A hospital clinic fits adults who have lost the left arm above the elbow. They need a powered arm, steered by the muscles left in the upper arm, that bends, turns and grips for household work. This is a myoelectric above-elbow prosthesis with a hand of separately moving fingers. Worn daily, it must stay useful when its battery is flat: the wearer must be able to free the elbow, raise the forearm with a shoulder harness and get a grip open.

About 40 are fitted a year, each to its own limb. It is a premium product: fit and weight come before price.

The reference limb ends 82 mm above the elbow axis and measures about 73 by 70 mm thick 50 mm above its end. The other arm measures 445 mm from elbow axis to middle fingertip. The clinic's packs are 7.4 V; its medical adaptors give 12 V on a 5.5 by 2.1 mm plug.

The maker is a small orthopaedic workshop with machining, sheet-metal work, laminating, polymer printing, rubber moulding, sewing and electronics assembly, and outside suppliers for castings, mouldings, gears and catalogue parts.

| Need | Target |
|---|---|
| Load lifted in the hand | 0.6 kg |
| Load on the palm, forearm level, held without current | 7 kg |
| Elbow travel from straight | at least 115°, whole travel within 3 s |
| Wrist rotation | at least 75° each way, end to end within 2 s |
| Hand, open to closed | within 1.5 s |
| Force at one fingertip | at least 8 N |
| Pull at the tip that frees a closed digit, without power | at most 40 N |
| Distinct movements | 12, a grasp and a trigger pull among them |
| Mass | at most 2.5 kg |
| Elbow axis to middle fingertip | 445 mm, within 10 |
| Battery | one day's use, recharged within 8 h |
| Weather | hand stands rain, spills and grit |

The designer's answer:

**1. What the elbow has to carry**

The payload acts at the palm, 345 mm from the elbow: 0.6 × 9.81 × 0.345 = 2.0 N m. I estimate another 2.7 N m for the forearm and hand, so lifting needs about 4.7 N m. Holding 7 kg needs 7 × 9.81 × 0.345 + 2.7 = 26.4 N m. One drive sized for both would be far too heavy, so lifting and heavy holding get separate load paths.

**2. An elbow drive in 82 mm of room**

The drive lies across the arm on the hinge axis, 88 mm long and 44 mm in diameter at its belt.
- *Along the upper arm:* the same motor, brake and reducer take 67 mm with the rotor's rear bearing. That leaves 15 mm for a bevel pair, the controller and the bottom of the socket.
- *A worm gear:* it holds by itself, but at about 0.44 efficiency it needs 4.7 N m × 0.96 rad/s / 0.44 = 10 W. A strain-wave set at 0.7 needs 6.4 W.

I take a size 11 strain-wave set of 100:1 and an 8 W frameless motor. Rated torque is 0.070 × 100 × 0.7 = 4.9 N m, only 4% above the need. The peak is 11 N m, the reducer's limit. At 55°/s the 130° of travel takes 2.4 s.

Four 2.5 mm dowels on a 6 mm radius carry the torque from flexspline through hub to side bar: 11 / (4 × 0.006) = 460 N each, or 93 MPa in shear. A preloaded cross-roller bearing at each end takes the tilt.

**3. Holding with no current**

A spring-applied brake of 0.12 N m on the rotor gives 12 N m at the elbow before losses, and up to 17 with the reducer's friction. It slips before the reducer's momentary limit of 25 N m, but cannot hold 7 kg.

A 4 mm pin therefore locks the inner side bar straight to its hinge bar, 27 mm from the axis. At 30 N m it sees 30 / 0.027 = 1.1 kN, or 88 MPa in shear. There are nine holes, every 15° from 0 to 120°. A latching solenoid uses current only to move the pin. Between two holes only the brake holds, and 7 kg would make it slip and the forearm drop. The controller therefore ends every elbow movement at a hole and lets the pin in, at the cost of the angles between. If the power goes in mid-movement, the pin stays drawn and only the brake holds.

With a flat battery, two turns of a screw lift the brake, a pen pushes the pin back, and a cable from the harness raises the forearm.

**4. From limb to wrist**

Each limb has its own shape, so the upper shell is sintered nylon. A laminate would be stiffer for its weight, but needs a second form for each wearer and bonded-in bosses. Printing builds in the electrode pockets, board posts and cable tube. The outer wall is 2.5 mm; a 2 mm inner wall backs a 3 mm silicone socket, which holds by suction through a one-way valve. Four electrodes button into the silicone, with foam behind them.

Hinge bars of 2 mm hard-rolled 301 tie the drive to the shell, each by two screws and two 6 mm seats 31 mm apart. From the hubs, two 2.5 mm bars of 7075 run to the wrist, so the printed forearm shell is not the main beam.

**5. A wrist that leaves its middle free**

A motor on the wrist axis would block the hand's cable. I set a 16 mm gearmotor 18 mm to one side, driving a hollow shaft through 18 and 54 teeth: 0.4 × 3 × 0.92 = 1.1 N m, at 58 / 3 rpm = 116°/s. A slip ring sits in the shaft, so no cable twists and the hand unplugs. A pin in a groove stops the wrist at 90° each way.

**6. Six digit drives, all alike**

One motor pulling all fingers would be lighter, but could not pull a trigger while the others grip. A plain gearmotor at each knuckle would give 0.14 N m, about 1 N at the tip. So each finger has a 12 mm gearmotor and a worm set of 20:1, and the thumb has two.
- The worm's lead angle is atan(0.7 / 8.4) = 4.8°, so a grip should hold without current.
- Torque at 1 A is 0.14 × 20 × 0.44 = 1.2 N m.
- A crossed link bends the fingertip almost degree for degree. For the straight middle finger, virtual work gives 1.2 / (0.092 + 0.96 × 0.045) = 9 N at the tip.
- Each wheel grips its hub through a tolerance ring that slips at 2.4 N m. A knock opens the digit instead of breaking it.

Steel levers take the moment from the hubs into nylon phalanges. The housings are 18.4 mm wide over the link boss, and fit a finger pitch of 21 mm.

**7. Supply and cables**

The drives and the elbow brake can draw 4 + 1 + 6 + 0.2 = 11.2 A together, so the 1.6 Ah pack is a 16 A type. It stores 7.4 × 1.6 = 11.8 Wh, against an estimated 2.7 Wh of drive work a day; the electronics' standing draw and what the wrist spends on holding come on top. One electric cable crosses the elbow in a slack turn, carrying supply and a serial line; a clip takes its pull before the wrist board. Apart from the four electrodes, whose plugs are alike, each controller lead fits only its own header.

**8. Keeping water out where it matters**

A soft silicone glove, four knuckle boots and four fingertip sleeves close the hand. A foam bulkhead in the forearm, with a drain before it, shields the wrist. The elbow has only its sealed bearings.

**9. Making 40 a year**

No piece earns a die or an injection mould.
- *Sintered nylon:* shells, covers, palm frame, phalanges, board tray. Dowel holes are reamed in jigs.
- *Turned or milled aluminium:* drive housings, hubs, wrist, knuckle housings, thumb base.
- *Laser-cut sheet:* hinge bars, side bars, levers, links, palm plate. Bends and precise holes follow.
- *Steel and brass gears:* wrist pinion and wheel are hobbed; worms are cut, hardened and polished.
- *Pressed silicone and rubber:* socket, end pad, glove, boots, fingertips, cuff.
- *Bought:* reducer, motors, brake, solenoid, bearings, worm wheels, slip ring, valve, electrodes, pack.

The outer side bar's dowel holes are reamed through its own hub. This keeps the play between them to the 0.03 mm by which the bar slips on, but the two must be replaced as a pair.

**10. Assembly and service**

1. Build the elbow drive; fit the motor end with its brake lifted.
2. Put pads, battery, controller and lock into the upper shell, then the drive and hinge bars.
3. Fit socket, electrodes, valve and end pad; close the elbow cover.
4. Fit the outer side bar to its marked hub, then wrist, tray and inner bar.
5. Slide on the forearm shell; add lift cable and cuff.
6. Build digits and hand, plug and screw the hand on, then add covers, glove and straps.

The battery comes out with the drive in place. Once a drive is reached, two screws free its digit motor; the drive that swings the thumb must also have its pivot pin drawn.

**11. Check against the brief**

| Target | Verdict |
|---|---|
| Lift 0.6 kg | To be tested: 4.9 N m rated against 4.7 by calculation, a thin margin |
| Hold 7 kg | To be tested: by calculation the elbow lock holds 30 N m against 26.4, only at its 15° steps; the bars' joints, wrist and hand are still to be proven |
| Elbow | Met: 130° in 2.4 s, with rest at up to 120° |
| Wrist | Met: 85° each way, 170° in 1.5 s |
| Hand closing | To be tested: 90° in 1.2 s by calculation, before the drag of boots and glove |
| Fingertip force | To be tested: 9 N by calculation at the 1 A peak, before the drag of boot and sleeve; less when all four close on the thumb, where current is halved |
| Freeing a digit | To be tested: by calculation about 24 N at a closed finger, pulled the way it opens, and 36 N at the thumb, plus the glove's stretch and the ring's scatter; past 40 N the thumb needs a looser ring |
| 12 movements | To be tested on the wearer |
| Mass | To be tested: 2.0 to 2.2 kg by estimate |
| Length | Met: 255 + 98 + 47 + 45 = 445 mm |
| Fit to the limb | Met in size: the socket is 79 - 6 = 73 by 76 - 6 = 70 mm inside, and the end pad in it meets the limb's end 82 mm above the axis; suction to be tested |
| One day's use | Not shown: drive work leaves 9.1 Wh, which three boards at a full 0.1 A on 3.3 V would use in 9 h, or sooner with their regulators' losses. Their real draw must be worked out, and the pack enlarged if it falls short |
| Recharge in 8 h | To be tested: 1.6 / 0.25 = 6.4 h plus the final taper; the socket fits the clinic's 12 V plug |
| Weather | Hand to be tested; no bath |
| Flat battery | To be tested: the harness alone lifts to about 120° |
| Price | Not costed |

Some weak spots stay open. The open elbow must be kept from heavy rain; if the clinic can't agree to that, it needs a gaiter. The worm wheels' flanks are the hand's wearing part, and their life is still to be worked out.

Two others could hurt the wearer:
- The wrist has no brake, and on gearhead friction alone a hot pan could tip. Its motor therefore holds the angle when the encoder sees it turn, which costs some charge. With the arm switched off or its battery flat, only the friction is left. Whether the motor's hold is enough is to be tested, since a 0.6 kg pan centred 0.2 m off the axis asks 0.6 × 9.81 × 0.2 = 1.2 N m, over the rated 1.1, and needs the friction's help. Before release the wrist needs a brake, or a gearhead that holds by itself.
- The lock is not for body weight, but a wearer may lean on the bent arm and fall: 30 kg on the palm would bring 30 × 9.81 × 0.345 = 102 N m, which a stronger lock would only pass on to wrist, hand and limb. The forearm therefore carries the words "MAX 7 kg" between its strap and the cuff, 6 mm high, sunk 0.6 mm into the shell; their white paint isn't in the model yet. The clinic must also teach each wearer not to lean on it. It has yet to say whether it takes the risk that remains; if not, the lock needs an overload slip that lowers the arm slowly.

design.py (build123d, millimetres) builds the pieces and their assembly, and ends with product, the parts list, where each made piece names the folder of its shop programs. Its other words: bodies: what moves as one, the first standing still; joins: how the copies of a body hold; joints: a tree, each at 0 in the pose drawn; stops: copies that meet at the end of a range; loops: pins that close a linkage; couples: gears, screws, belts and cables; cables: drawn only; order: each copy with the way it comes from, and how far; show: about six seconds of the product at work; stands: false if it is held, hung or bolted down; mounted: what a wall, door or bench holds; slings: cloth or cord fast to two bodies; bends: pressed aside as the other moves; yearly: how many are made in a year; spec: the ratings, loads, sizes and flows of such a product; drives: what moves each axis; tools: tool points with their payload; tolerances: datums, sizes and fits that matter, by piece. Part 1 of 4:

FILE: design.py
"""Myoelectric above-elbow arm, left side: strain-wave elbow, wrist rotator and a hand with six worm drives."""

import functools
import math

from build123d import *


# ---- Skeleton. In each link's frame x runs towards the fingers, y outward and z forward (to the thumb's side).
ELBOW_HEIGHT = 220.2
ARM_YAW, ARM_SPREAD, FOREARM_DIP = -96, 17, 26
ELBOW_BEND, ELBOW_TRAVEL = 45, 130
ELBOW_OVERRUN = 2  # from each end of the travel to its stop
FOREARM_LENGTH = 255
WRIST_TRAVEL = 85  # each way
KNUCKLE_X, KNUCKLE_Y, FINGER_PITCH = 98, -5, 21
FINGERS = {"index": "Index", "middle": "Long", "ring": "Index", "little": "Short"}  # index and ring share their pieces
PHALANX_LENGTH = {"Index": 42, "Long": 47, "Short": 34}
FINGER_BEND, TIP_BEND, FINGER_TRAVEL = 18, 16, 90
THUMB_ROOT = (36, -20, 10)
THUMB_SWING, THUMB_SWING_TRAVEL = 56, 60  # from straight across the palm
THUMB_BASE_LENGTH = 24
THUMB_LIFT, THUMB_OPEN, THUMB_TRAVEL = 32, 45, 60  # from the line of the forearm

# ---- Skin. Rows: x, y0, y1, z0, z1, fullness above and below (2 is an ellipse), swell of the ball of the thumb.
SHELL_WALL, COVER_WALL, PALM_WALL = 2.5, 1.5, 1.7
UPPER_ROWS = ((-184, -72, 25, -53, 37, 2.2, 2.2), (-166, -68, 36, -55, 39, 2.2, 2.2), (-147, -65, 43, -56, 40, 2.2, 2.2), (-124, -62, 48, -56, 40, 2.2, 2.2),
              (-100, -59, 49, -55, 39, 2.2, 2.2), (-75, -55, 49, -53, 37, 2.2, 2.2), (-45, -50, 47, -50, 35, 2.3, 2.3), (33, -45, 45, -44, 33, 2.5, 2.5))
UPPER_DOME = 40
UPPER_RIM = ((-180, 70), (-180, -28), (-146, -66), (-146, -90))  # cut low under the armpit
SOCKET_ROWS = ((-232, -68, 3, -38, 22, 2.2, 2.2), (-208, -70, 11, -46, 30, 2.2, 2.2), (-182, -69, 23, -50, 34, 2.2, 2.2), (-160, -60, 27, -49, 33, 2.1, 2.1),
               (-130, -51, 28, -46, 30, 2, 2), (-100, -45, 27, -43, 27, 2, 2), (-70, -39, 23, -40, 24, 2, 2))
SOCKET_WALL, SOCKET_HEEL, SOCKET_CENTRE = 3, 17, (-8, -8)
LINING_WALL, LINING_PLAY, LINING_JOIN_X, RIM_WALL = 2, 0.1, -161, 3  # the shell's inner wall, which backs the socket
SOCKET_RIM = ((-227, 70), (-227, -18), (-158, -70), (-158, -90))
FOREARM_ROWS = ((-24, -52.5, 52.5, -53, 46, 5, 2.8), (30, -52.5, 53, -52, 44, 4.5, 2.6), (62, -49, 54, -51, 37, 3.2, 2.5), (95, -43, 51, -48, 32, 2.6, 2.4),
                (135, -35, 42, -41, 32, 2.2, 2.2), (178, -32, 32, -32, 32, 2, 2), (215, -30, 30, -30, 30, 2, 2), (252, -28, 28, -28, 28, 2, 2))
EAR_RADIUS, FOREARM_LIP = 20, (23, -56)
FOREARM_RIM = ((76, 15), (92, 44))
HAND_ROWS = ((0, -29, 29, -29, 29, 2, 2, 0), (8, -30, 28, -32, 32, 2.1, 2.1, 12), (18, -31, 26, -38, 36, 2.4, 2.4, 22), (30, -32, 24, -42, 39, 2.7, 2.5, 25),
             (43, -31, 22, -44, 41, 3.2, 3.2, 19), (58, -25, 20, -45, 43, 4.6, 4.8, 5), (72, -21, 19, -45, 45, 6, 6, 0), (87.5, -18, 19, -45, 45, 6, 6, 0))
HAND_EDGE, SWELL_ANGLE, SWELL_SPREAD, GLOVE_GRIP = 3, 129, (34, 27), 0.1
THUMB_ROWS = ((-14, -13, 13, -22, 13, 2.8, 3.4), (0, -13, 13, -22, 13, 2.7, 3.6), (14, -13, 13, -19, 13, 2.6, 3.4), (28, -12, 12, -15, 12, 2.3, 2.5), (44, -12, 12, -12, 12, 2, 2), (65, -12, 12, -12, 12, 2, 2))
THUMB_HEEL, THUMB_DOME, WEB_BLEND = 7, 13, 5
CUFF_START, CUFF_SLANT, CUFF_FOLDS, CUFF_FOLD = 186, 17, (243, 251), 3

# ---- On the upper shell
BOX_SEAT, BOX_TILT = (0, 1, -8), -15
BOX_X, BOX_WIDTH, BOX_TOP, BOX_EDGE, BOX_BLEND = (-67, 5), 40, 59, 6, 3
HUMP_X, HUMP_CENTRE, HUMP_SIZE, HUMP_BLEND = (-51, 6), (-16, 27), (31, 24), 6
PLUG_AT, PLUG_WAY, PLUG_BOSS_D = (7, -8, 36), (0.75, 0.65, -0.1), 17
VENT_X, VENT_ANGLE, VENT_D = -156, 30, 7
SHELF_X, SHELF_THICK, SHELF_HOLES = -70, 4, ((-8, 23), (-8, -43))
HATCH_X, HATCH_Z, HATCH_STEP, HATCH_SCREW = -63, -14, -21, (-38, 36)
PANEL_X, PANEL_Z, PANEL_SIZE, SWITCH_Y, JACK_Y = -36, -44, (20, 46), 11, -11
SWITCH_BODY, BATTERY_SIZE, BATTERY_X = (19, 12.7, 11), (52, 34, 25), -38
CLAMP_X, CLAMP_SPAN, CLAMP_WIDTH, CLAMP_THICK, CLAMP_FINGER = -32, 43, 12, 3, (10, 16)
FOAM_LENGTH, FOAM_FREE, FOAM_FITTED = 30, 5, 3.5
ELECTRODE_SIZE, ELECTRODE_AT = (27, 18, 9.5), (-112, -9, -8)
ELECTRODE_WAYS = ((60, 31.7, 4.5), (130, 32.7, 9.5), (230, 32.7, 9.5), (300, 31.7, 4.5))  # angle, radius and lean
ELECTRODE_GRIP, ELECTRODE_LUG, LUG_Z, ELECTRODE_LEAD_Z = 0.4, (29, 10), (4.4, 6.4), 8.2
PAD_SIZE, PAD_FREE, POCKET_PLAY, POCKET_WALL = (25, 16, 3), 4.8, 0.5, 2
SOCKET_PLATE_D, SOCKET_PLATE_THICK, SOCKET_PCD, SOCKET_BOSS, HEEL_GRIP = 30, 3, 19, (7, 2.5), 0.1
VALVE_X, VALVE_WAY, VALVE_NECK, VALVE_GRIP, WELL_D = -87, (203, 28.2, 19), 10, 0.2, 16  # angle, radius and lean
END_PAD_X, END_PAD_CUP, END_PAD_NOTCH, END_PAD_GROOVE = (-92, -82), 45, 18, (3, 2)  # its rim and the floor of its cup
RING_D, RING_WIRE, EYE_SIZE, EYE_HOLE, EYE_RIM = 13, 1.6, (14, 6), 3.6, 3
RING_EYES = ((-77, -58, -8), (-130, -7, -58))
SHEATH_AT, SHEATH_WAY, SHEATH_LENGTH, SHEATH_WALL, SHEATH_FLARE = (-70, 46.3, 6.5), (-0.8, -0.2, -0.56), 110, 2, (15, 16)  # of the lift cable, from under the outer strap

# ---- Elbow drive, along its axis from the middle of the arm, the outer side positive
DRIVE_END, DRIVE_D, BELT_D, DRIVE_SEAM = 44, 36, 44, 13
FLANGE_D, GEAR_WAIST_D, MOTOR_WAIST, GEAR_WAIST = 41, 34, (-31, -1.5), (22.5, 36)
SPLINE_D, SPLINE_Z, SPLINE_PCD, CUP_D, ELBOW_RATIO = 40, (10, 16), 35, 28, 100  # size 11 strain-wave set
SPLINE_PILOT, FLEX_BOSS, HUB_PIN = (31, 1.5), 4, (2.5, 16)
HUB_Z, HUB_FLANGE_D, HUB_PCD, HUB_SPIGOT, MAGNET = 36, 23, 12, (4, 2), (6, 2.5)
PLATE_Z, RADIAL_ANGLES = 4, (30, 150, 270)
STATOR_D, STATOR_Z, END_TURN, ROTOR_D, ROTOR_BORE = 32, (-10, 0), 3, 19, 10
BRAKE_D, BRAKE_Z, BRAKE_PCD, ROTOR_FLOAT = 26, (-27, -15.5), 16, 0.5
RELEASE_Z, RELEASE_TIP, RELEASE_TURNS, RELEASE_COLLAR, KNOB_D, KNOB_END = -21, 12.4, 2, (12, 36), 10, 47  # diameters, and distances from the axis
REAR_WALL_Z, ENCODER_D, ENCODER_PCD = -32, 22, 16
LEAD_HOLE_D, ENCODER_BUSH_LENGTH, LEAD_WAYS = 5, 7, ((-14.25, 120), (-14.25, 150), (-23, 120), (-35, 120))  # phases, Hall sensors, brake, encoder
BAR_THICK, BAR_DISC_D, BAR_HOLE_D, BAR_WIDTH, BAR_PCD = 2, 42, 28, 16, 36
BAR_SCREWS, BAR_PINS, BAR_PIN, BAR_END, BAR_NOSE = (-35, -50), (-27, -58), (6, 14), -64, (25.5, 11.25)
STOP_R, STOP_ANGLE = 24.5, 22  # of the stop screws, which meet the hinge bars
SIDE_GAP, SIDE_THICK, SIDE_WIDTH, SIDE_DISC_D = 0.5, 2.5, 16, 26
SIDE_BENDS, SIDE_RADIUS, SIDE_END, EAR_SCREW_X = (38, 158), 10, 243, 24
LOCK_PIN, LOCK_PLAY, LOCK_STEP, SECTOR_R, SECTOR_ARC = (4, 14), 0.1, 15, 31.5, (15, 192)
GUIDE_HEAD, SOLENOID_SIZE, SOLENOID_NOSE, SOLENOID_PITCH, PLUNGER_CORE, PLUNGER_STUD = (11, 6), (13, 20), (8, 4), 0.75, (6, 10), (3, 4)
SIDE_Y, LOCK_STROKE = DRIVE_END + BAR_THICK + SIDE_GAP, SIDE_GAP + SIDE_THICK

# ---- Wrist, along the forearm from the elbow
COLLAR_D, COLLAR_X, COLLAR_FLAT, COLLAR_SCREWS_X = 50, (227, 252), 21, (231, 238)
WRIST_PLATE_X, WRIST_PCD, WRIST_BEARING_X = 221, 41, 242
SHELL_SCREW_X, SHELL_SCREW_ANGLES = 245, (45, 180, 315)
WRIST_MODULE, PINION_TEETH, WHEEL_TEETH = 0.5, 18, 54
WRIST_CENTRES = WRIST_MODULE * (PINION_TEETH + WHEEL_TEETH) / 2
GEAR_X, GEAR_WIDTH, GEAR_HUB, GEAR_BORE = 228, 5, (22, 6), 12
PINION_X, PINION_BEARING_X, PLATE_PIN_ANGLES = 227.6, 234.5, (65, 180)
WRIST_STOP, WRIST_STOP_R, WRIST_STOP_PIN, STOP_GROOVE = 90, 20.5, (4, 16), (5, 2.5)
WRIST_MOTOR_SIZE, WRIST_MOTOR_PILOT, WRIST_MOTOR_PCD, WRIST_MOTOR_SHAFT = (16, 52), 7, 13, 10.5
SHAFT_END, SHAFT_BORE, HAND_SCREW_X, HAND_SCREW_ANGLES = 271, 7, 9, (0, 120, 240)
COAX_PIN, COAX_FLANGE, COAX_LENGTH, COAX_SPIGOT = (4, 9), (9, 3), 12, 3
STEM_D, STEM_BORE, STEM_PCD, STEM_FLANGE = 6.4, 4, 26, (10, 2.5)
TRAY_X, TRAY_HEIGHT, TRAY_SCREWS_X = (164, 204), 10, (176, 192)
ELBOW_CABLE_D, CLIP_X, CLIP_WALL, CLIP_MOUTH = 5, (130, 136), 1.3, 4
SEAL_X, SEAL_GRIP, SEAL_NOTCH, SEAL_BACKING_D, DRAIN_D = (120, 128), 0.3, 18, 44, 3

# ---- Lift cable
LIFT_AT, LIFT_ANGLE, ROD_D, ROD_X = (42, 51.5, 35), -25, 4, (-5, 114)
TAB_WIDTH, TAB_THICK, TAB_RADIUS, TAB_LEGS, TAB_CORNER, TAB_SCREW_Z = 10, 1, 2.1, (27, 22), 3, -16
RETAINER_X, RETAINER_SPAN, RETAINER_SIZE, RETAINER_WING, RETAINER_BEVEL = (104, 139), 12, (7, 6), 1.5, 1.5
RETAINER_BORE, TERMINAL_LENGTH, TERMINAL_BALL = ROD_D - 0.03, 16, 6

# ---- Straps. A ring strap lies at these distances from its link's axis, one for each 30 degrees from its start to its loose end.
STRAP_THICK = 2
UPPER_STRAP = {"x": -66, "width": 20, "slant": (-0.16, -0.26), "start": -30, "ends": (10, 17), "reach": (53.4, 53.5, 52.5, 55.5, 56.8, 59.5, 57.7, 49.8, 43, 41, 49, 53.2, 56)}
FOREARM_STRAP = {"x": 122, "width": 25, "slant": (0.1, 0), "start": 0, "ends": (15, 11), "reach": (52.8, 53.8, 49.6, 46, 46.6, 45.4, 46.2, 44.4, 39, 38.8, 42.4, 50.8, 54.9)}
WRIST_STRAP = {"x": 217, "width": 25, "slant": (0.1, 0), "start": 0, "ends": (14, 22), "reach": (32, 32, 32, 32.2, 32.2, 33.4, 37.8, 36.8, 34.4, 33, 34, 40.4, 41)}
STAY_WIDTH, STAY_THICK, STAY_BEND = 25, 3, 40
OUTER_STAY = {"tilt": 0, "corner": (-5, -4), "top": 76, "end": 256, "path": ((-80, 50.4), (-36, 50.4), (-12, 67), (24, 70), (78, 58), (136, 47), (196, 39), (266, 34))}
INNER_STAY = {"tilt": -20, "corner": (8, -6), "top": 62, "end": 232, "path": ((-60, -75.4), (-22, -65), (4, -70), (36, -64), (80, -47.5), (132, -36.2), (190, -34.5), (250, -31.5))}
TAPE_X, TAPE_SIZE, TAPE_ANGLES = (199, 234), (8, 7, 0.5), (-4, -30)

# ---- Digit drive: x along the straight finger, y to its back, z along the pivot
WORM_MODULE, WORM_PITCH_D, WORM_TEETH, WORM_LENGTH, BACKLASH = 0.7, 8.4, 20, 11, 0.04
WORM_CENTRES = (WORM_PITCH_D + WORM_MODULE * WORM_TEETH) / 2
WORM_LEAD = math.pi * WORM_MODULE
WORM_WHEEL_D, WORM_WHEEL_WIDTH, WHEEL_ROOM, WHEEL_SLOT, WINDOW_X = 15.7, 5.4, 8.4, 5.7, 7.8
CLUTCH_RING, CLUTCH_HEX, SLIP_TORQUE = (7, 8, 5), 8, 2.4  # the ring's bore, outside and width; N m
HOUSING_X, HOUSING_WIDTH, CHEEK_R, HOOD_Y, HOUSING_CHAMFER, HEEL_ANGLE = (-14, 11), 16, 7, 3.2, 2.5, 15
HOUSING_TOP, FORK_GAP, POCKET_BACK, POCKET_RADIUS, CHEEK_BOSS = WORM_CENTRES + HOUSING_WIDTH / 2, 11.6, -10, 2.2, 2.4
SEAT_X, MOUNT_Y, MOUNT_SPAN, MOUNT_WALL, MOTOR_PLATE_THICK = 7, 0.5, 8, 3, 1
MOTOR_X = HOUSING_X[0] - MOTOR_PLATE_THICK
MOTOR_SIZE, MOTOR_SPAN, MOTOR_SHAFT, SHAFT_FLAT = (12, 10, 29), 9, 3, 0.5  # N20 gear motor with its encoder
MOTOR_BORE = MOTOR_SHAFT + 0.04
PIVOT_D, PIVOT_LENGTH, PIN_D, PIN_LENGTH, ROOT_PIN_LENGTH = 3, 18, 2, 10, 6

# ---- Fingers and palm
PHALANX_ROWS = ((7.6, -8, 8, -8, 8, 3.2, 3.2), (20, -8, 8, -8.5, 8.5, 3, 3), (56, -8, 8, -8, 8, 3.6, 3.6))
TIP_ROWS = ((-13, -9.4, 9.4, -9.7, 9.7, 3.2, 3.2), (0, -9.5, 9.5, -9.8, 9.8, 3.5, 3.5), (11, -9.3, 9.3, -9.4, 9.4, 2.8, 2.8), (26, -8, 8, -8.3, 8.3, 2.4, 2.4), (45, -7, 6, -7, 7, 2.2, 2.2))
TIP_DOME, TIP_START, HUB_R, KNUCKLE_R, TONGUE_Z = 9, 8, 6, 7.5, (-5.6, 4.2)
TIP_PLATE_THICK, TIP_PLATE_END, TIP_PLATE_WIDTH, TIP_DOWEL_AT = 1.5, 15, 7, (12, 0, -3)
RIDGE_SIZE, BOOT_RIDGE_X, TIP_RIDGE_X = (17.4, 15.6, 1.5), 18.2, -11.3
# Inside of a knuckle's boot. Rows: bend, x, y0, y1, z0, z1, corner radius, wall, and how much further on the outside's corner lies.
BOOT_ROWS = ((0, -13.6, -5.6, 19.3, -8.1, 10.5, 1.5, 0.8, 0), (0, -10, -5.6, 19.3, -8.1, 10.5, 1.5, 0.8, 0), (0, -4, -10, 19.3, -8.1, 10.5, 1.5, 0.8, 0), (0, 12, -13, 19.3, -8.1, 10.5, 3, 0.8, 0.7),
             (FINGER_BEND, 17.5, -7.5, 7.5, -7.9, 7.9, 5.1, 1.5, 0), (FINGER_BEND, 21, -7.5, 7.5, -7.9, 7.9, 5.1, 1.5, 0))
BOOT_RIB, COLLAR_STRETCH, CUFF_STRETCH = ((BOOT_ROWS[0][1], -12.2), (-7.2, 20.9), (-5, 7)), 0.035, 0.05
LEVER_THICK, LEVER_R, LEVER_Y, LEVER_END, LEVER_PIN_X = 2.5, 7, (-5, 2.8), 25, (11.5, 21.5)
SHROUD_WALL, SHROUD_ARC = 1.2, (-105, 0)
THUMB_BAR, THUMB_BAR_END, THUMB_BAR_BEVEL = 11.2, 6.2, 3
LINK_ROOT, LINK_TIP = (5.2, -130), (5.2, 145)  # radius and angle of the link's pins
LINK_Z, LINK_THICK, LINK_WIDTH, LINK_EYE = 4.4, 1.2, 3, 4.6
PALM_DECK_Y, PALM_DECK_X, DECK_SCREWS = -12, (47, 52, 71), ((56, -14), (56, 14), (66, -14), (66, 14))  # the deck's start, the plate's, and the deck's end
PALM_HUB_D, SPINE_Y, SWING_WALL, PALM_SEAM_Y, PALM_COVER_END = 30, (-0.5, 4.5), 6.5, -3, 72
SWING_PIN_X, SWING_LUG_R, THUMB_LEAD_D, LEAD_CLIP_R, LEAD_CLIP_ANGLE = (20, 50), 5.5, 2, 9, 28
BACK_SCREW, PALM_SCREW = (12, 8, 19), (64, PALM_DECK_Y, 29)

# ---- Boards: size, thickness and holes
CONTROLLER = {"size": (48, 60), "thick": 1.6, "holes": [(x, y) for x in (-9, 20) for y in (-26, 26)],
              "plugs": {"battery": (-18.5, 21), "switch": (0.5, 21), "charger": (12.5, 26), "motor": (5.5, -24), "brake": (19.5, -19), "lock": (-20, 10.8), "encoder": (-18, -26), "forearm": (-18, -15),
                        "electrode 1": (-20, 4.2), "electrode 2": (-20, -3), "electrode 3": (20, 7), "electrode 4": (20, 15)}}
WRIST_BOARD = {"size": (40, 40), "thick": 1.6, "holes": [(x, y) for x in (-16.5, 16.5) for y in (-16.5, 16.5)], "plugs": {"elbow": (-14, -5), "motor": (-16, 8.5), "hand": (15.5, 0)}}
HAND_BOARD = {"size": (32, 54), "thick": 1, "holes": [(0, -23.5), (0, 23.5)], "notch": (10, 6),
              "plugs": {"wrist": (-1, 0), "index": (12, -20), "middle": (12, -6), "ring": (12, 6), "little": (12, 20), "thumb swing": (-10, 23), "thumb": (-10, -23)}}
ENCODER_THICK, ENCODER_PLUG, PLUG_DEPTH, HEADER_DEPTH, PLUG_HEIGHT = 1, (-6.5, 0), 2, 5.8, 2.5

# ---- Standard parts
BEARINGS = {"683": (3, 7, 3), "684": (4, 9, 4), "686": (6, 13, 5), "695": (5, 13, 4), "6800": (10, 19, 5), "6804": (20, 32, 7), "cross-roller": (20, 31, 5)}
SEAT_FIT, ROTOR_FIT = 0.01, 0.006  # a journal is so much larger than its bearing's bore: m5, and k5 on the fast rotor
BOND_GAP, SLIP_FIT = 0.03, 0.02  # round a part that is bonded in its seat, and one that is pushed in by hand
PRESSED, REAM_PLAY = -0.02, 0.03  # a reamed hole that grips its dowel, and one that slips over it
HUB_PIN_ZONE, FINGER_PIN_ZONE = 0.02, 0.05  # position tolerances of dowel holes: reamed on the mill, and through a jig's hardened bushes
PRESSURE_ANGLE = 20
PITCH = {1.6: 0.35, 2: 0.4, 2.5: 0.45, 3: 0.5, 4: 0.7}
CLEARANCE = {1.6: 2, 2: 2.4, 2.5: 2.9, 3: 3.4, 4: 4.5}

# ---- Frames
FOREARM = Pos(0, 0, ELBOW_HEIGHT) * Rot(Z=ARM_YAW) * Rot(X=ARM_SPREAD) * Rot(Y=FOREARM_DIP)
UPPER = FOREARM * Rot(Y=ELBOW_BEND)
HAND = FOREARM * Pos(FOREARM_LENGTH, 0, 0)
ALONG_X, ALONG_Y, FLIP = Rot(Y=90), Rot(X=-90), Rot(X=180)
BOX = Pos(BOX_SEAT) * Rot(X=BOX_TILT)
PLUG = Plane(PLUG_AT, z_dir=PLUG_WAY).location
LIFT = Pos(LIFT_AT) * Rot(Z=LIFT_ANGLE)
BATTERY_Z = BOX_TOP - SHELL_WALL - BATTERY_SIZE[2]
CONTROLLER_SEAT = Pos(SHELF_X + 8, -1, -14) * ALONG_X
WRIST_BOARD_SEAT = Pos(sum(TRAY_X) / 2, 0, TRAY_HEIGHT / 2 + 2)
HAND_BOARD_SEAT = Pos(37, 6, 0) * ALONG_Y
THUMB_BASE = Pos(THUMB_ROOT) * Rot(X=90 - THUMB_SWING)
THUMB_PIVOT = THUMB_BASE * Pos(0, 0, THUMB_BASE_LENGTH) * Rot(Y=-THUMB_LIFT)
THUMB = THUMB_PIVOT * Pos(0, 0, WORM_CENTRES)
WORM = Pos(0, WORM_CENTRES, 0) * ALONG_X
FINGER_Z = [FINGER_PITCH * (1.5 - k) - CHEEK_BOSS / 2 for k in range(4)]
*ELECTRODE_SEATS, VALVE = (Pos(centre) * Rot(X=a - 90) * Pos(0, 0, r) * Rot(Y=lean)
                           for centre, ways in ((ELECTRODE_AT, ELECTRODE_WAYS), ((VALVE_X, *SOCKET_CENTRE), [VALVE_WAY])) for a, r, lean in ways)
SHEATH = Plane(SHEATH_AT, z_dir=SHEATH_WAY).location


# ======== Shapes that several pieces use

LOW, HIGH = (Align.CENTER, Align.CENTER, Align.MIN), (Align.CENTER, Align.CENTER, Align.MAX)
CUT, KEEP = Mode.SUBTRACT, Mode.INTERSECT


def polar(radius, angle):
    return radius * math.cos(math.radians(angle)), radius * math.sin(math.radians(angle))


def bolt_circle(pcd, count, start=0):
    return [polar(pcd / 2, start + k * 360 / count) for k in range(count)]


def radial(z, radius, angles):
    """Seats round the z axis that look outward."""
    return [Rot(Z=a) * Pos(radius, 0, z) * ALONG_X for a in angles]


def section(x, y0, y1, z0, z1, above, below, swell):
    """The outline of one row: a full ellipse that swells towards the thumb."""
    points = []
    for k in range(32):
        angle = k * 360 / 32 - 90
        c, s = polar(1, angle)
        power = above if s > 0 else below
        r = (abs(c) ** power + abs(s) ** power) ** (-1 / power)
        dy, dz = polar(swell * math.exp(-((angle - SWELL_ANGLE) / SWELL_SPREAD[angle > SWELL_ANGLE]) ** 2), SWELL_ANGLE)
        points.append(Vector(x, (y0 + y1 + c * r * (y1 - y0)) / 2 + dy, (z0 + z1 + s * r * (z1 - z0)) / 2 + dz))
    return Wire([Edge.make_spline(points, periodic=True, parameters=list(range(33)))])


def closing(row, depth, flat):
    """Rows that close an end over depth, as a dome or flat with a round edge."""
    x, y0, y1, z0, z1, *rest = row
    rows = []
    for f in (0.12, 0.3, 0.5, 0.7, 0.87, 0.97, 1):
        dy, dz = ((1 - f) * (abs(depth) if flat else (b - a) / 2) for a, b in ((y0, y1), (z0, z1)))
        rows.append((x + depth * (1 - math.sqrt(1 - f * f)), y0 + dy, y1 - dy, z0 + dz, z1 - dz, *rest))
    return rows


def even(rows):
    """Rows at even steps, on curves that pass through the given ones without overshooting."""
    steps = [math.hypot(b[0] - a[0], max(abs(v - u) for u, v in zip(a[1:], b[1:]))) for a, b in zip(rows, rows[1:])]
    rates = [[(v - u) / h for u, v in zip(a, b)] for a, b, h in zip(rows, rows[1:], steps)]
    slopes = [rates[0], *([2 * p * q / (p + q) if p * q > 0 else 0 for p, q in zip(a, b)] for a, b in zip(rates, rates[1:])), rates[-1]]
    out, count = [], min(2 * len(rows), 28)
    for i in range(count):
        s, k = i * sum(steps) / (count - 1), 0
        while k < len(steps) - 1 and s > steps[k]:
            s, k = s - steps[k], k + 1
        t, h = s / steps[k], steps[k]
        out.append([(1 + 2 * t) * (1 - t) ** 2 * a + t * (1 - t) ** 2 * h * p + t * t * (3 - 2 * t) * b + t * t * (t - 1) * h * q
                    for a, b, p, q in zip(rows[k], rows[k + 1], slopes[k], slopes[k + 1])])
    return out


@functools.cache
def body(rows, wall=0, end=0, flat=False, heel=0, bend=0):
    """A smooth solid along x through rows, closed over the last `end` and the first `heel`; with wall, the room inside it. With bend, it turns round a knuckle at x = 0."""
    rows = [(*r, 0)[:8] for r in rows]

    def inset(k, i):
        a, b = rows[max(k - 1, 0)], rows[min(k + 1, len(rows) - 1)]
        return wall * math.hypot(1, (b[i] - a[i]) / (b[0] - a[0]))

    first, *middle, last = [(r[0], r[1] + inset(k, 1), r[2] - inset(k, 2), r[3] + inset(k, 3), r[4] - inset(k, 4), r[5], r[6], r[7] + wall - inset(k, 7)) for k, r in enumerate(rows)]
    tail = closing((last[0] - wall, *last[1:]), wall - end, flat)[::-1] if end else [(last[0] + wall / 10, *last[1:])]
    head = closing((first[0] + wall, *first[1:]), heel - wall, True) if heel else [(first[0] - wall / 10, *first[1:])]
    return Solid.make_loft([Rot(Z=bend * min(max(0.5 - r[0] / (2 * KNUCKLE_R), 0), 1)) * section(*r) for r in even([*head, *middle, *tail])])


def block(x, y, z):
    """A box between two limits on each axis."""
    return Solid.make_box(*(max(v) - min(v) for v in (x, y, z)), Plane((min(x), min(y), min(z))))


def rod(d, z0, z1):
    return Solid.make_cylinder(d / 2, abs(z1 - z0), Plane((0, 0, min(z0, z1))))


def stepped(*steps, edge=0.3, bore=False):
    """A turned contour as (diameter, z), from z, diameter, z, diameter ... z. Its outside corners are chamfered, and its smallest steps are tapers."""
    zs, ds, way, points = steps[::2], steps[1::2], -1 if bore else 1, []
    for k, d in enumerate(ds):
        for j, z, inward in ((k - 1, zs[k], 1), (k + 1, zs[k + 1], -1)):
            drop = way * (d - ds[j]) / 2 if 0 <= j < len(ds) else math.inf
            size = edge if drop > edge + 0.25 else min(edge, 0.2)
            corner = [(d, z)] if drop <= 0 or not edge else [(d, z + inward * 2 * edge)] if drop < 0.45 else [(d - 2 * way * size, z), (d, z + inward * size)]
            points += corner[::inward]
    return points


def turned(outside, inside=()):
    """The half section of a turned piece."""
    inside = inside or [(0, outside[0][1]), (0, outside[-1][1])]
    return Face(Wire.make_polygon([(d / 2, 0, z) for d, z in [*outside, *inside[::-1]]]))


def tapped(size, depth):
    """A blind thread under z = 0, with the drilled hole beyond it."""
    return rod(size, 0, -depth).fuse(rod(size - PITCH[size], 0, -depth - 2 * PITCH[size]))


def countersunk(size, depth):
    """A clearance hole under z = 0 for an ISO 10642 screw."""
    head, hole = 2.24 * size, CLEARANCE[size]
    return Solid.revolve(turned([(hole, -depth), (hole, (hole - head) / 2), (head, 0), (head, 3)]), 360, Axis.Z)


def flatted(d, flat, z0, z1):
    """A shaft or bore with one flat towards +x."""
    return rod(d, z0, z1).cut(block((d / 2 - flat, d), (-d, d), (z0, z1)))


def half_tooth(module, count, r, shift=0):
    """Half the angle that an involute tooth fills at radius r; shift is how much further out its hob stands."""
    pitch, pressure = module * count / 2, math.radians(PRESSURE_ANGLE)
    involute = [math.tan(a) - a for a in (pressure, math.acos(min(pitch * math.cos(pressure) / r, 1)))]
    return math.degrees((math.pi * module / 2 - BACKLASH + 2 * shift * math.tan(pressure)) / (2 * pitch) + involute[0] - involute[1])


def teeth(module, count):
    """The outline of an involute gear, one tooth on +x."""
    pitch, half = module * count / 2, functools.partial(half_tooth, module, count)
    base, root, tip = pitch * math.cos(math.radians(PRESSURE_ANGLE)), pitch - 1.25 * module, pitch + module
    radii, edges = [max(base, root) + (tip - max(base, root)) * f for f in (0, 0.2, 0.55, 1)], []
    for k in range(count):
        at = 360 * k / count
        up, down = ([Vector(polar(r, at + side * half(r))) for r in radii] for side in (-1, 1))
        feet = [Vector(polar(root, a)) for a in (at - half(root), at + half(root), at + 180 / count, at + 360 / count - half(root))]
        edges += [Edge.make_spline(up), Edge.make_three_point_arc(up[-1], polar(tip, at), down[-1]), Edge.make_spline(down), Edge.make_three_point_arc(*feet[1:])]
        if base > root:
            edges += [Edge.make_line(feet[0], up[0]), Edge.make_line(down[0], feet[1])]
    return Face(Wire(edges))


def strip(path, radii, thick):
    """The edge view of a bent strip: path is the corners of its middle line, radii the inside radius at each."""
    corners, sides = [Vector(p) for p in path], []
    ways = [(b - a).normalized() for a, b in zip(corners, corners[1:])]
    for offset in (thick / 2, -thick / 2):
        left = [Vector(-w.Y, w.X) * offset for w in ways]
        here, edges = corners[0] + left[0], []
        for k, radius in enumerate(radii):
            turn = math.asin(ways[k].cross(ways[k + 1]).Z)
            run = (radius + thick / 2) * math.tan(abs(turn) / 2)
            a, b = corners[k + 1] - ways[k] * run + left[k], corners[k + 1] + ways[k + 1] * run + left[k + 1]
            edges += [Edge.make_line(here, a), Edge.make_tangent_arc(a, ways[k], b)]
            here = b
        sides.append((corners[0] + left[0], corners[-1] + left[-1], [*edges, Edge.make_line(here, corners[-1] + left[-1])]))
    (a0, a1, upper), (b0, b1, lower) = sides
    return Face(Wire([*upper, *lower, Edge.make_line(a0, b0), Edge.make_line(a1, b1)]))


def widest_radii(path, thick):
    """The largest bend radii that leave a short straight between the corners of a path."""
    corners = [Vector(p) for p in path]
    legs = [b - a for a, b in zip(corners, corners[1:])]
    return [int((min(a.length, b.length) - 1.2 * thick) / 2 / math.tan(math.radians(a.get_angle(b)) / 2) - thick / 2) for a, b in zip(legs, legs[1:])]


def above_rim(rim):
    """All that lies beyond a trim line, towards the shoulder."""
    with BuildPart() as part:
        with BuildSketch():
            with BuildLine():
                FilletPolyline(*rim, radius=25)
                Polyline(rim[-1], (-260, rim[-1][1]), (-260, rim[0][1]), rim[0])
            make_face()
        extrude(amount=80, both=True)
    return part.part


# ======== Upper arm

def rounded_block(x, y, z, radius):
    plain = block(x, y, z)
    return plain.fillet(radius, plain.edges())


def blended(main, lump, radius):
    """Two bodies that run into each other with a round blend."""
    both = main.fuse(lump)
    return both.fillet(radius, new_edges(main, lump, combined=both))


def hump(wall):
    (y, z), (w, h) = HUMP_CENTRE, HUMP_SIZE
    return rounded_block((HUMP_X[0] + wall, HUMP_X[1] - wall), (y - w / 2 + wall, y + w / 2 - wall), (z - h + wall, z + h / 2 - wall), 11 - wall)


def drive_room():
    ends = (-DRIVE_END, FLANGE_D, MOTOR_WAIST[0] + 0.4, DRIVE_D, MOTOR_WAIST[1] - 0.4, BELT_D, GEAR_WAIST[0] + 0.4, GEAR_WAIST_D, GEAR_WAIST[1] - 0.4, FLANGE_D, DRIVE_END)
    return ALONG_Y * Solid.revolve(turned([(d + 0.8, z) for d, z in stepped(*ends, edge=0)]), 360, Axis.Z)


def hatch_room(gap):
    """Where the elbow cover lies: behind the hinge bars, and behind the axis at the drive."""
    return block((HATCH_X + gap, 40), (-70, 70), (-80, HATCH_Z)).fuse(block((HATCH_STEP + gap, 40), (-70, 70), (-80, 0)))


def bar_rooms():
    """Where the hinge bars lie, sunk into both sides, and where the heads of the stop screws and the lock's sector swing."""
    half, front = BAR_WIDTH / 2 + 0.3, block((-40, 40), (-70, 70), (BAR_WIDTH / 2 - 0.4, 40))
    return [*(room for side in (1, -1) for room in (block((BAR_END - 0.3, 0), (side * DRIVE_END, side * 70), (-half, half)), Rot(X=-90 * side) * rod(BAR_DISC_D + 1, DRIVE_END - 0.2, 70),
                                                    Rot(X=-90 * side) * rod(2 * STOP_R + 6.5, DRIVE_END - 0.9, 70) & front)),
            Rot(X=90) * rod(2 * SECTOR_R + 1.6, SIDE_Y - 0.3, 70)]


def sector_backing():
    return in_wall(Rot(X=90) * rod(2 * SECTOR_R + 6, DRIVE_END - 0.5, 70))


def in_wall(shape):
    """An inner boss, cut off in the middle of the upper shell's wall."""
    return shape & body(UPPER_ROWS, SHELL_WALL / 2, UPPER_DOME)


HATCH_SEATS = [Pos(HATCH_SCREW[0], side * HATCH_SCREW[1], HATCH_Z) * FLIP for side in (1, -1)]
BAR_SEATS, BAR_PIN_SEATS = ([Pos(x, side * DRIVE_END, 0) * Rot(X=-90 * side) for side in (1, -1) for x in row] for row in (BAR_SCREWS, BAR_PINS))
LOCK, DOWEL_SEATS = BAR_PIN_SEATS[2], [*BAR_PIN_SEATS[:2], BAR_PIN_SEATS[3]]  # the lock's guide is the inner bar's front dowel
BAR_PAD_Y = 32
CLAMP_SEAT = BOX * Pos(CLAMP_X, 0, BATTERY_Z - FOAM_FITTED) * FLIP
CLAMP_HOLES = [(0, side * CLAMP_SPAN / 2) for side in (1, -1)]
SOCKET_SEAT = Pos(SHELF_X, *SOCKET_CENTRE) * Rot(Y=-90)
SOCKET_BOSSES = [SOCKET_SEAT * Pos(x, y, SOCKET_BOSS[1]) for x, y in bolt_circle(SOCKET_PCD, 3)]
RELEASE = radial(RELEASE_Z, 0, [90])[0]
RING_SEATS = [Pos(eye) * Rot(X=turn) * ALONG_X for eye, turn in zip(RING_EYES, (0, 90))]
VENT = Pos(VENT_X, *SOCKET_CENTRE) * Rot(X=VENT_ANGLE - 90)


def socket_body(wall):
    return body(SOCKET_ROWS, wall, SOCKET_HEEL, True)


def electrode_pocket(wall, top):
    x, y = ELECTRODE_LUG[0] / 2 + POCKET_PLAY + wall, ELECTRODE_SIZE[1] / 2 + POCKET_PLAY + wall
    return block((-x, x), (-y, y), (-2, top))


def make_upper_shell():
    """The outer socket, with the battery box and the hump of the cable socket."""
    rim, half, sides = above_rim(UPPER_RIM), BOX_WIDTH / 2, (1, -1)
    posts = [CONTROLLER_SEAT * Pos(x, y) for x, y in CONTROLLER["holes"]]
    hollow = body(UPPER_ROWS, SHELL_WALL, UPPER_DOME).cut(Pos(X=RIM_WALL) * rim, block((-200, LINING_JOIN_X), (-90, 90), (-90, 90)))
    with BuildPart() as part:
        add([blended(blended(body(UPPER_ROWS, 0, UPPER_DOME), hump(0), HUMP_BLEND), BOX * rounded_block(BOX_X, (-half, half), (15, BOX_TOP), BOX_EDGE), BOX_BLEND),
             PLUG * Solid.revolve(turned([(PLUG_BOSS_D + 3, -14), (PLUG_BOSS_D, -2), (PLUG_BOSS_D - 4, 0)]), 360, Axis.Z)])
        add([hollow, hump(SHELL_WALL), VENT * rod(VENT_D, 42, 70),
             BOX * rounded_block((BOX_X[0] + SHELL_WALL, BOX_X[1] - SHELL_WALL), (SHELL_WALL - half, half - SHELL_WALL), (22, BOX_TOP - SHELL_WALL), BOX_EDGE - SHELL_WALL)], mode=CUT)
        # The inner wall lies on the socket from the rim to the shelf. The pockets of the electrodes and the well of the valve tie it to the outer one
        add(in_wall(socket_body(-LINING_PLAY - LINING_WALL)))
        add([in_wall(block((SHELF_X, SHELF_X + SHELF_THICK), (-70, 70), (-70, 70))), in_wall(VALVE * rod(WELL_D + 2 * POCKET_WALL, -2, 30)),
             *(in_wall(seat * electrode_pocket(POCKET_WALL, 30)) for seat in ELECTRODE_SEATS)])
        add([socket_body(-LINING_PLAY), rim], mode=CUT)
        add([VALVE * rod(WELL_D, -2, 30), *(seat * electrode_pocket(0, ELECTRODE_SIZE[2] + PAD_SIZE[2]) for seat in ELECTRODE_SEATS)], mode=CUT)
        add([seat * Pos(Z=ELECTRODE_LEAD_Z) * ALONG_X * rod(3, 0, ELECTRODE_LUG[0] / 2 + 4) for seat in ELECTRODE_SEATS], mode=CUT)
        # Bosses that key the socket's heel, pads under the hinge bars, bosses for the battery clamp
        add([SOCKET_SEAT * rod(SOCKET_PLATE_D, -1, -6), *(seat * rod(SOCKET_BOSS[0], 0, -4) for seat in SOCKET_BOSSES),
             *(in_wall(block((SHELF_X + 1, HATCH_STEP + 1), (side * BAR_PAD_Y, side * 60), (HATCH_Z - 1, BAR_WIDTH / 2 + 2.5))) for side in sides),
             *(in_wall(block((-STOP_R - 5, -8), (side * 38, side * 60), (BAR_WIDTH / 2, STOP_R - 2))) for side in sides), sector_backing(),
             CLAMP_SEAT * Pos(CLAMP_HOLES[0]) * rod(7, 0, -12.5), in_wall(CLAMP_SEAT * Pos(CLAMP_HOLES[1]) * rod(7, 0, -16)), PLUG * rod(11.5, -1, -8)])
        # A straight tube between the two walls holds the lift cable's sheath, and flares at its mouth
        flare_d, flare = SHEATH_FLARE
        add([in_wall(SHEATH * rod(ROD_D + 2 * SHEATH_WALL, -1, SHEATH_LENGTH)), in_wall(SHEATH * rod(flare_d + SHEATH_WALL, -flare - SHEATH_WALL, 0))])
        add(SHEATH * Solid.revolve(turned([(flare_d, -flare), (ROD_D + 0.1, 0), (ROD_D + 0.1, SHEATH_LENGTH)]), 360, Axis.Z), mode=CUT)
        add([*(Pos(SHELF_X, y, z) * ALONG_X * rod(10, -1, SHELF_THICK + 0.5) for y, z in SHELF_HOLES), *(seat * rod(BAR_PIN[0] + PRESSED, 0, BAR_PAD_Y - DRIVE_END) for seat in BAR_PIN_SEATS),
             *(CLAMP_SEAT * Pos(hole) * rod(1.8, 0, -7.5) for hole in CLAMP_HOLES), *(seat * rod(4, 0, -7) for seat in BAR_SEATS + HATCH_SEATS + SOCKET_BOSSES)], mode=CUT)
        add([drive_room(), hatch_room(0), *bar_rooms()], mode=CUT)
        # Posts of the controller, eyes for the harness rings, cable socket
        (width, thick), reach = EYE_SIZE, EYE_HOLE / 2 + EYE_RIM
        add([*(post * rod(6, 0, -7) for post in posts), *(seat * rounded_block((-width / 2, width / 2), (-reach, 6), (-thick / 2, thick / 2), 2) for seat in RING_SEATS)])
        add([*(post * rod(1.8, 0, -7) for post in posts), *(seat * rod(EYE_HOLE, -thick, thick) for seat in RING_SEATS), PLUG * rod(8.1, 1, -13), PLUG * rod(11.3, 0, 12)], mode=CUT)
    return part.part


def make_elbow_cover():
    """The back of the elbow, with a sunk panel for the switch and the charging socket, and a guide that keeps the brake's release screw in"""
    length, width = PANEL_SIZE
    with BuildPart() as part:
        add(body(UPPER_ROWS, 0, UPPER_DOME))
        add(body(UPPER_ROWS, SHELL_WALL, UPPER_DOME), mode=CUT)
        add(in_wall(block((PANEL_X - length / 2 - 2, PANEL_X + length / 2 + 2), (-width / 2 - 2, width / 2 + 2), (-70, PANEL_Z + 2))))
        add(block((PANEL_X - length / 2, PANEL_X + length / 2), (-width / 2, width / 2), (-70, PANEL_Z)), mode=CUT)
        with Locations((PANEL_X, SWITCH_Y, PANEL_Z)):
            Box(SWITCH_BODY[1] - 0.05, SWITCH_BODY[0], 10, mode=CUT)
        with Locations((PANEL_X, JACK_Y, PANEL_Z)):
            Cylinder(4.1, 10, mode=CUT)
        for seat in HATCH_SEATS:
            add(in_wall(seat * rod(10, 0, 40)))
            add([seat * rod(CLEARANCE[3], 0, 4), seat * rod(6.4, 4, 45)], mode=CUT)
        add(in_wall(ALONG_Y * RELEASE * rod(RELEASE_COLLAR[0] + 3, RELEASE_COLLAR[1], 60)))
        add([ALONG_Y * RELEASE * room for room in (rod(KNOB_D + 0.8, 20, 60), rod(RELEASE_COLLAR[0] + 1, 20, RELEASE_COLLAR[1]))], mode=CUT)
        add(sector_backing())
        add(hatch_room(0.4), mode=KEEP)
        add([drive_room(), *bar_rooms()], mode=CUT)
    return part.part


def inner_socket_windows():
    """The silicone is stretched round the electrodes and the valve, and so is airtight."""
    length, width, _ = ELECTRODE_SIZE
    x, y = length / 2 - ELECTRODE_GRIP, width / 2 - ELECTRODE_GRIP
    return [*(seat * block((-x, x), (-y, y), (-3, 12)) for seat in ELECTRODE_SEATS), VALVE * rod(VALVE_NECK - 2 * VALVE_GRIP, -3, 8)]


def heel_holes():
    return [seat * rod(SOCKET_BOSS[0] - 2 * HEEL_GRIP, -SOCKET_BOSS[1] - 1, 3) for seat in SOCKET_BOSSES]


def make_inner_socket():
    """The soft socket, which holds on the limb by suction; its brim lies over the shoulder."""
    rim = above_rim(SOCKET_RIM)
    with BuildPart() as part:
        add(socket_body(0))
        add(socket_body(SOCKET_WALL), mode=CUT)
        add(rim, mode=CUT)
        add([*inner_socket_windows(), *heel_holes()], mode=CUT)
    return part.part


SOCKET_PLATE_OUTSIDE = [(SOCKET_PLATE_D, 0), (SOCKET_PLATE_D, SOCKET_PLATE_THICK - 0.5), (SOCKET_PLATE_D - 1, SOCKET_PLATE_THICK)]


def make_socket_plate():
    """Is screwed down on the shelf's three bosses, and so squeezes the socket's heel by a sixth"""
    with BuildPart() as part:
        revolve(turned(SOCKET_PLATE_OUTSIDE), Axis.Z)
        with Locations([(x, y, SOCKET_PLATE_THICK) for x, y in bolt_circle(SOCKET_PCD, 3)]):
            add(countersunk(3, SOCKET_PLATE_THICK), mode=CUT)
    return part.part


def end_pad_form():
    """The socket's heel, with a notch round the valve, and a recess that is stretched over the socket plate."""
    notch = Pos(0, VALVE.position.Y, VALVE.position.Z) * ALONG_X * rod(END_PAD_NOTCH, END_PAD_X[0] - 1, SHELF_X)
    heel = socket_body(SOCKET_WALL) & block((END_PAD_X[0], SHELF_X), (-70, 70), (-70, 70))
    return heel.cut(notch, SOCKET_SEAT * rod(SOCKET_PLATE_D - 4 * HEEL_GRIP, 0, SOCKET_BOSS[1] + SOCKET_PLATE_THICK))

def end_pad_cup():
    """The hollow for the limb's end, with a groove that leads the last air from its middle to the valve."""
    width, depth = END_PAD_GROOVE
    centre = Pos(END_PAD_X[1] - END_PAD_CUP, *SOCKET_CENTRE) * Rot(X=VALVE_WAY[0])
    groove = rod(2 * (END_PAD_CUP + depth), -width / 2, width / 2) & block((0, 60), (-width / 2, 60), (-width, width))
    return centre * (Rot(Z=180) * Solid.make_sphere(END_PAD_CUP)).fuse(groove)


def make_end_pad():
    """A soft cushion between the limb's end and the socket plate, which it shuts in; it peels out for washing"""
    with BuildPart() as part:
        add(end_pad_form())
        add(end_pad_cup(), mode=CUT)
    return part.part


def make_socket_valve():
    """Sits in the socket's heel, beyond the limb's end. It lets the air out as the limb goes in; its button lets it in again"""
    with BuildPart() as part:
        revolve(turned(stepped(-2, VALVE_NECK + 4, -0.6, VALVE_NECK, SOCKET_WALL + 0.2, VALVE_NECK + 2, 9, 6, 12), [(3, -2), (3, 7), (0, 7), (0, 12)]), Axis.Z)
        add(Pos(Z=6) * ALONG_X * rod(1.5, -VALVE_NECK, VALVE_NECK), mode=CUT)
    return part.part


def make_electrode_pad():
    """As it is squeezed; it presses its electrode on the skin"""
    with BuildPart() as part:
        Box(*PAD_SIZE, align=LOW)
    return part.part


def make_battery_clamp():
    """Presses the pack into its box with a block of foam, and stops its front end. With the elbow cover and this off, the pack tips out behind the drive"""
    root, front, top = CLAMP_WIDTH / 2, BATTERY_X + BATTERY_SIZE[0] / 2 + 0.3 - CLAMP_X, -FOAM_FITTED - 4.5
    with BuildPart() as part:
        with BuildSketch():
            RectangleRounded(CLAMP_WIDTH, CLAMP_SPAN + 6, 2.5)
            with Locations(CLAMP_HOLES):
                Circle(1.3, mode=CUT)
        extrude(amount=CLAMP_THICK)
        with BuildSketch(Plane.XZ.offset(-CLAMP_FINGER[0])):
            Polygon((0, 0), (root, 0), (front, 0.5 - FOAM_FITTED), (front, top), (front + CLAMP_THICK, top), (front + CLAMP_THICK, 3.5 - FOAM_FITTED), (root + 1, CLAMP_THICK), (0, CLAMP_THICK), align=None)
        extrude(amount=CLAMP_FINGER[1] - CLAMP_FINGER[0], dir=(0, 1, 0))
    return part.part


def make_battery_foam():
    """As it is squeezed"""
    with BuildPart() as part:
        Box(CLAMP_WIDTH, FOAM_LENGTH, FOAM_FITTED, align=HIGH)
    return part.part


RING_HANG = Pos(0, -RING_D / 2, 0) * Rot(Y=90)


def make_harness_ring():
    with BuildPart() as part:
        Torus(RING_D / 2, RING_WIRE / 2)
    return part.part


def hinge_bar_outline():
    with BuildSketch() as sketch:
        with Locations((BAR_END / 2, 0)):
            SlotOverall(-BAR_END, BAR_WIDTH)
        RectangleRounded(2 * BAR_NOSE[0], BAR_NOSE[1], 1)
        Circle(BAR_DISC_D / 2)
        fillet([v for v in sketch.vertices() if abs(math.hypot(v.X, v.Y) - BAR_DISC_D / 2) < 0.01 and abs(v.Y) > 1], 1)
        Circle(BAR_HOLE_D / 2, mode=CUT)
        with Locations([(x, 0) for x in BAR_SCREWS]):
            Circle(CLEARANCE[3] / 2, mode=CUT)
    return sketch.sketch


def make_hinge_bar():
    """Hard-rolled strip. It ties one end of the elbow drive to the upper shell by two dowels, and clamps its bearing. Its nose stops the elbow when straight, and its shank when folded."""
    with BuildPart() as part:
        extrude(hinge_bar_outline(), BAR_THICK)
        with Locations([(x, y, BAR_THICK) for x, y in bolt_circle(BAR_PCD, 6, 30)]):
            add(countersunk(2, BAR_THICK), mode=CUT)
        with Locations([(x, 0, BAR_THICK) for x in BAR_PINS]):
            Hole((BAR_PIN[0] + REAM_PLAY) / 2)
    return part.part


# ======== Elbow drive

HINGE_BORE, HINGE_D, HINGE_WIDTH = BEARINGS["cross-roller"]
HINGE_Z, REAR_SEAT_D = DRIVE_END - HINGE_WIDTH, BEARINGS["684"][1] + BOND_GAP
GEAR_HOUSING_OUTSIDE = stepped(DRIVE_SEAM, BELT_D, GEAR_WAIST[0], FLANGE_D, DRIVE_END)
GEAR_HOUSING_INSIDE = stepped(DRIVE_SEAM, SPLINE_D, SPLINE_Z[1], CUP_D + 1.5, HUB_Z, BAR_HOLE_D, HINGE_Z, HINGE_D + BOND_GAP, DRIVE_END, bore=True)
MOTOR_HOUSING_OUTSIDE = stepped(-DRIVE_END, FLANGE_D, MOTOR_WAIST[1], BELT_D, DRIVE_SEAM)
MOTOR_HOUSING_INSIDE = stepped(-DRIVE_END, HINGE_D + BOND_GAP, -HINGE_Z, BAR_HOLE_D, REAR_WALL_Z, 7.5, BRAKE_Z[0] - 4, REAR_SEAT_D, BRAKE_Z[0], STATOR_D - 1.5, STATOR_Z[0], STATOR_D + BOND_GAP, 1.5, SPLINE_D + 0.04, DRIVE_SEAM, bore=True)
SPLINE_FACE = SPLINE_Z[0] + SPLINE_PILOT[1]
BEARING_PLATE_OUTSIDE = stepped(PLATE_Z, SPLINE_D, SPLINE_FACE)
BEARING_PLATE_INSIDE = stepped(PLATE_Z, BEARINGS["686"][1] + BOND_GAP, PLATE_Z + 5, 11, SPLINE_Z[0], SPLINE_PILOT[0] + SLIP_FIT, SPLINE_FACE, bore=True)
ROTOR_JOURNALS = ((BEARINGS["684"][0] - SEAT_FIT, BRAKE_Z[0] - 4, BRAKE_Z[0] + ROTOR_FLOAT), (BEARINGS["686"][0] + ROTOR_FIT, PLATE_Z, PLATE_Z + 5))
ROTOR_SHAFT_OUTSIDE = stepped(BRAKE_Z[0] - 4, ROTOR_JOURNALS[0][0], ROTOR_JOURNALS[0][2], 5, STATOR_Z[0] - 0.5, ROTOR_BORE - BOND_GAP, STATOR_Z[1] + 0.5, 12, 2.5, 7.6, PLATE_Z, ROTOR_JOURNALS[1][0], PLATE_Z + 5, 5 - SLIP_FIT, 21)
ROTOR_SHAFT_FLATS, ROTOR_FLAT_X = (BRAKE_Z, (15, 21)), 2.5 - SHAFT_FLAT
HUB_OUTSIDE = stepped(HUB_Z, HUB_FLANGE_D, HINGE_Z, HINGE_BORE + SEAT_FIT, SIDE_Y, HUB_SPIGOT[0] - 0.04, SIDE_Y + HUB_SPIGOT[1])
HUB_SPACER_OUTSIDE, HUB_SPACER_INSIDE = stepped(DRIVE_END, HUB_FLANGE_D, SIDE_Y, edge=0.1), stepped(DRIVE_END, HINGE_BORE + 0.1, SIDE_Y, edge=0.1, bore=True)
BAR_THREAD, SPLINE_THREAD, RADIAL_THREAD, MAGNET_SEAT_D = 4.8, 4.8, 5, MAGNET[0] + 0.1
RADIAL_Z = (PLATE_Z + SPLINE_Z[0]) / 2
LEAD_SEATS = [radial(z, (DRIVE_D if z > MOTOR_WAIST[0] else FLANGE_D) / 2, [angle])[0] for z, angle in LEAD_WAYS]
HUB_SCREWS, HUB_PINS = bolt_circle(HUB_PCD, 4), bolt_circle(HUB_PCD, 4, 45)
RELEASE_THREAD, RELEASE_STROKE = (RELEASE_TIP + 2.1, DRIVE_D / 2 + 3), RELEASE_TURNS * PITCH[4]
RELEASE_OUTSIDE = [(1, RELEASE_TIP), (3, RELEASE_TIP + 1.5), (3, RELEASE_THREAD[0]), (4, RELEASE_THREAD[0] + 0.5),
                   *stepped(RELEASE_THREAD[0], 4, RELEASE_THREAD[1] + 1.5, 6, RELEASE_COLLAR[1] - 1.5, *RELEASE_COLLAR, KNOB_D, KNOB_END)[2:]]


def waist(d, z0, z1):
    """The section of a wide groove between a housing's belt and its flange."""
    return turned(stepped(z0, BELT_D + 1, z1, edge=0), stepped(z0, d, z1, edge=0))


def make_gear_housing():
    """Carries the circular spline, and the cross-roller bearing that holds the flexspline square to it."""
    with BuildPart() as part:
        revolve(turned(GEAR_HOUSING_OUTSIDE, GEAR_HOUSING_INSIDE), Axis.Z)
        revolve(waist(GEAR_WAIST_D, *GEAR_WAIST), Axis.Z, mode=CUT)
        with Locations([Pos(x, y, SPLINE_Z[1]) * FLIP for x, y in bolt_circle(SPLINE_PCD, 6)]):
            add(tapped(2, SPLINE_THREAD), mode=CUT)
        with Locations([(x, y, DRIVE_END) for x, y in bolt_circle(BAR_PCD, 6, 30)]):
            add(tapped(2, BAR_THREAD), mode=CUT)
    return part.part


def make_motor_housing():
    """Carries stator, brake, encoder board, the rotor's rear bearing and the inner hinge bearing."""
    with BuildPart() as part:
        revolve(turned(MOTOR_HOUSING_OUTSIDE, MOTOR_HOUSING_INSIDE), Axis.Z)
        revolve(waist(DRIVE_D, *MOTOR_WAIST), Axis.Z, mode=CUT)
        with Locations([Pos(x, y, -DRIVE_END) * FLIP for x, y in bolt_circle(BAR_PCD, 6, 30)]):
            add(tapped(2, BAR_THREAD), mode=CUT)
        with Locations([Pos(x, y, REAR_WALL_Z) * FLIP for x, y in bolt_circle(BRAKE_PCD, 2)]):
            add(countersunk(2, 5), mode=CUT)
        with Locations([(x, y, REAR_WALL_Z) for x, y in bolt_circle(ENCODER_PCD, 2, 90)]):
            Cylinder(1, BRAKE_Z[0] - REAR_WALL_Z, align=LOW, mode=CUT)
        with Locations(radial(RADIAL_Z, BELT_D / 2, RADIAL_ANGLES)):
            add(countersunk(2, 3), mode=CUT)
        add([*(seat * rod(LEAD_HOLE_D, 1, -7.5) for seat in LEAD_SEATS), RELEASE * rod(4, BRAKE_D / 2, DRIVE_D)], mode=CUT)
    return part.part


def make_bearing_plate():
    """Is centred on the circular spline's pilot, carries the bearing that locates the rotor, and joins the two housings."""
    with BuildPart() as part:
        revolve(turned(BEARING_PLATE_OUTSIDE, BEARING_PLATE_INSIDE), Axis.Z)
        with Locations([(x, y, SPLINE_FACE) for x, y in bolt_circle(SPLINE_PCD, 6)]):
            Hole(CLEARANCE[2] / 2)
        with Locations(radial(RADIAL_Z, SPLINE_D / 2, RADIAL_ANGLES)):
            add(tapped(2, RADIAL_THREAD), mode=CUT)
    return part.part


def make_rotor_shaft():
    """Flats drive the brake hub and the wave generator. The rear journal slides in its bearing."""
    with BuildPart() as part:
        revolve(turned(ROTOR_SHAFT_OUTSIDE), Axis.Z)
        add([block((ROTOR_FLAT_X, 4), (-4, 4), z) for z in ROTOR_SHAFT_FLATS], mode=CUT)
    return part.part


def make_hinge_hub():
    """Carries a side bar. Four dowels run through the outer one, from the flexspline to the bar; the inner one holds the encoder's magnet."""
    with BuildPart() as part:
        revolve(turned(HUB_OUTSIDE), Axis.Z)
        with Locations((0, 0, HUB_Z)):
            Cylinder(MAGNET_SEAT_D / 2, MAGNET[1], align=LOW, mode=CUT)
        with Locations([(x, y, SIDE_Y) for x, y in HUB_SCREWS]):
            Hole(2.5 / 2)
        with Locations([(x, y, SIDE_Y) for x, y in HUB_PINS]):
            Hole((HUB_PIN[0] + PRESSED) / 2)
    return part.part


def make_hub_spacer():
    with BuildPart() as part:
        revolve(turned(HUB_SPACER_OUTSIDE, HUB_SPACER_INSIDE), Axis.Z)
    return part.part


def make_circular_spline():
    with BuildPart() as part:
        revolve(turned(stepped(SPLINE_Z[0] + 0.2, SPLINE_PILOT[0], SPLINE_FACE, SPLINE_D, SPLINE_Z[1]), stepped(SPLINE_Z[0] + 0.2, CUP_D + 0.4, SPLINE_Z[1], bore=True)), Axis.Z)
        with Locations([(x, y, SPLINE_Z[1]) for x, y in bolt_circle(SPLINE_PCD, 6)]):
            Hole(CLEARANCE[2] / 2)
    return part.part
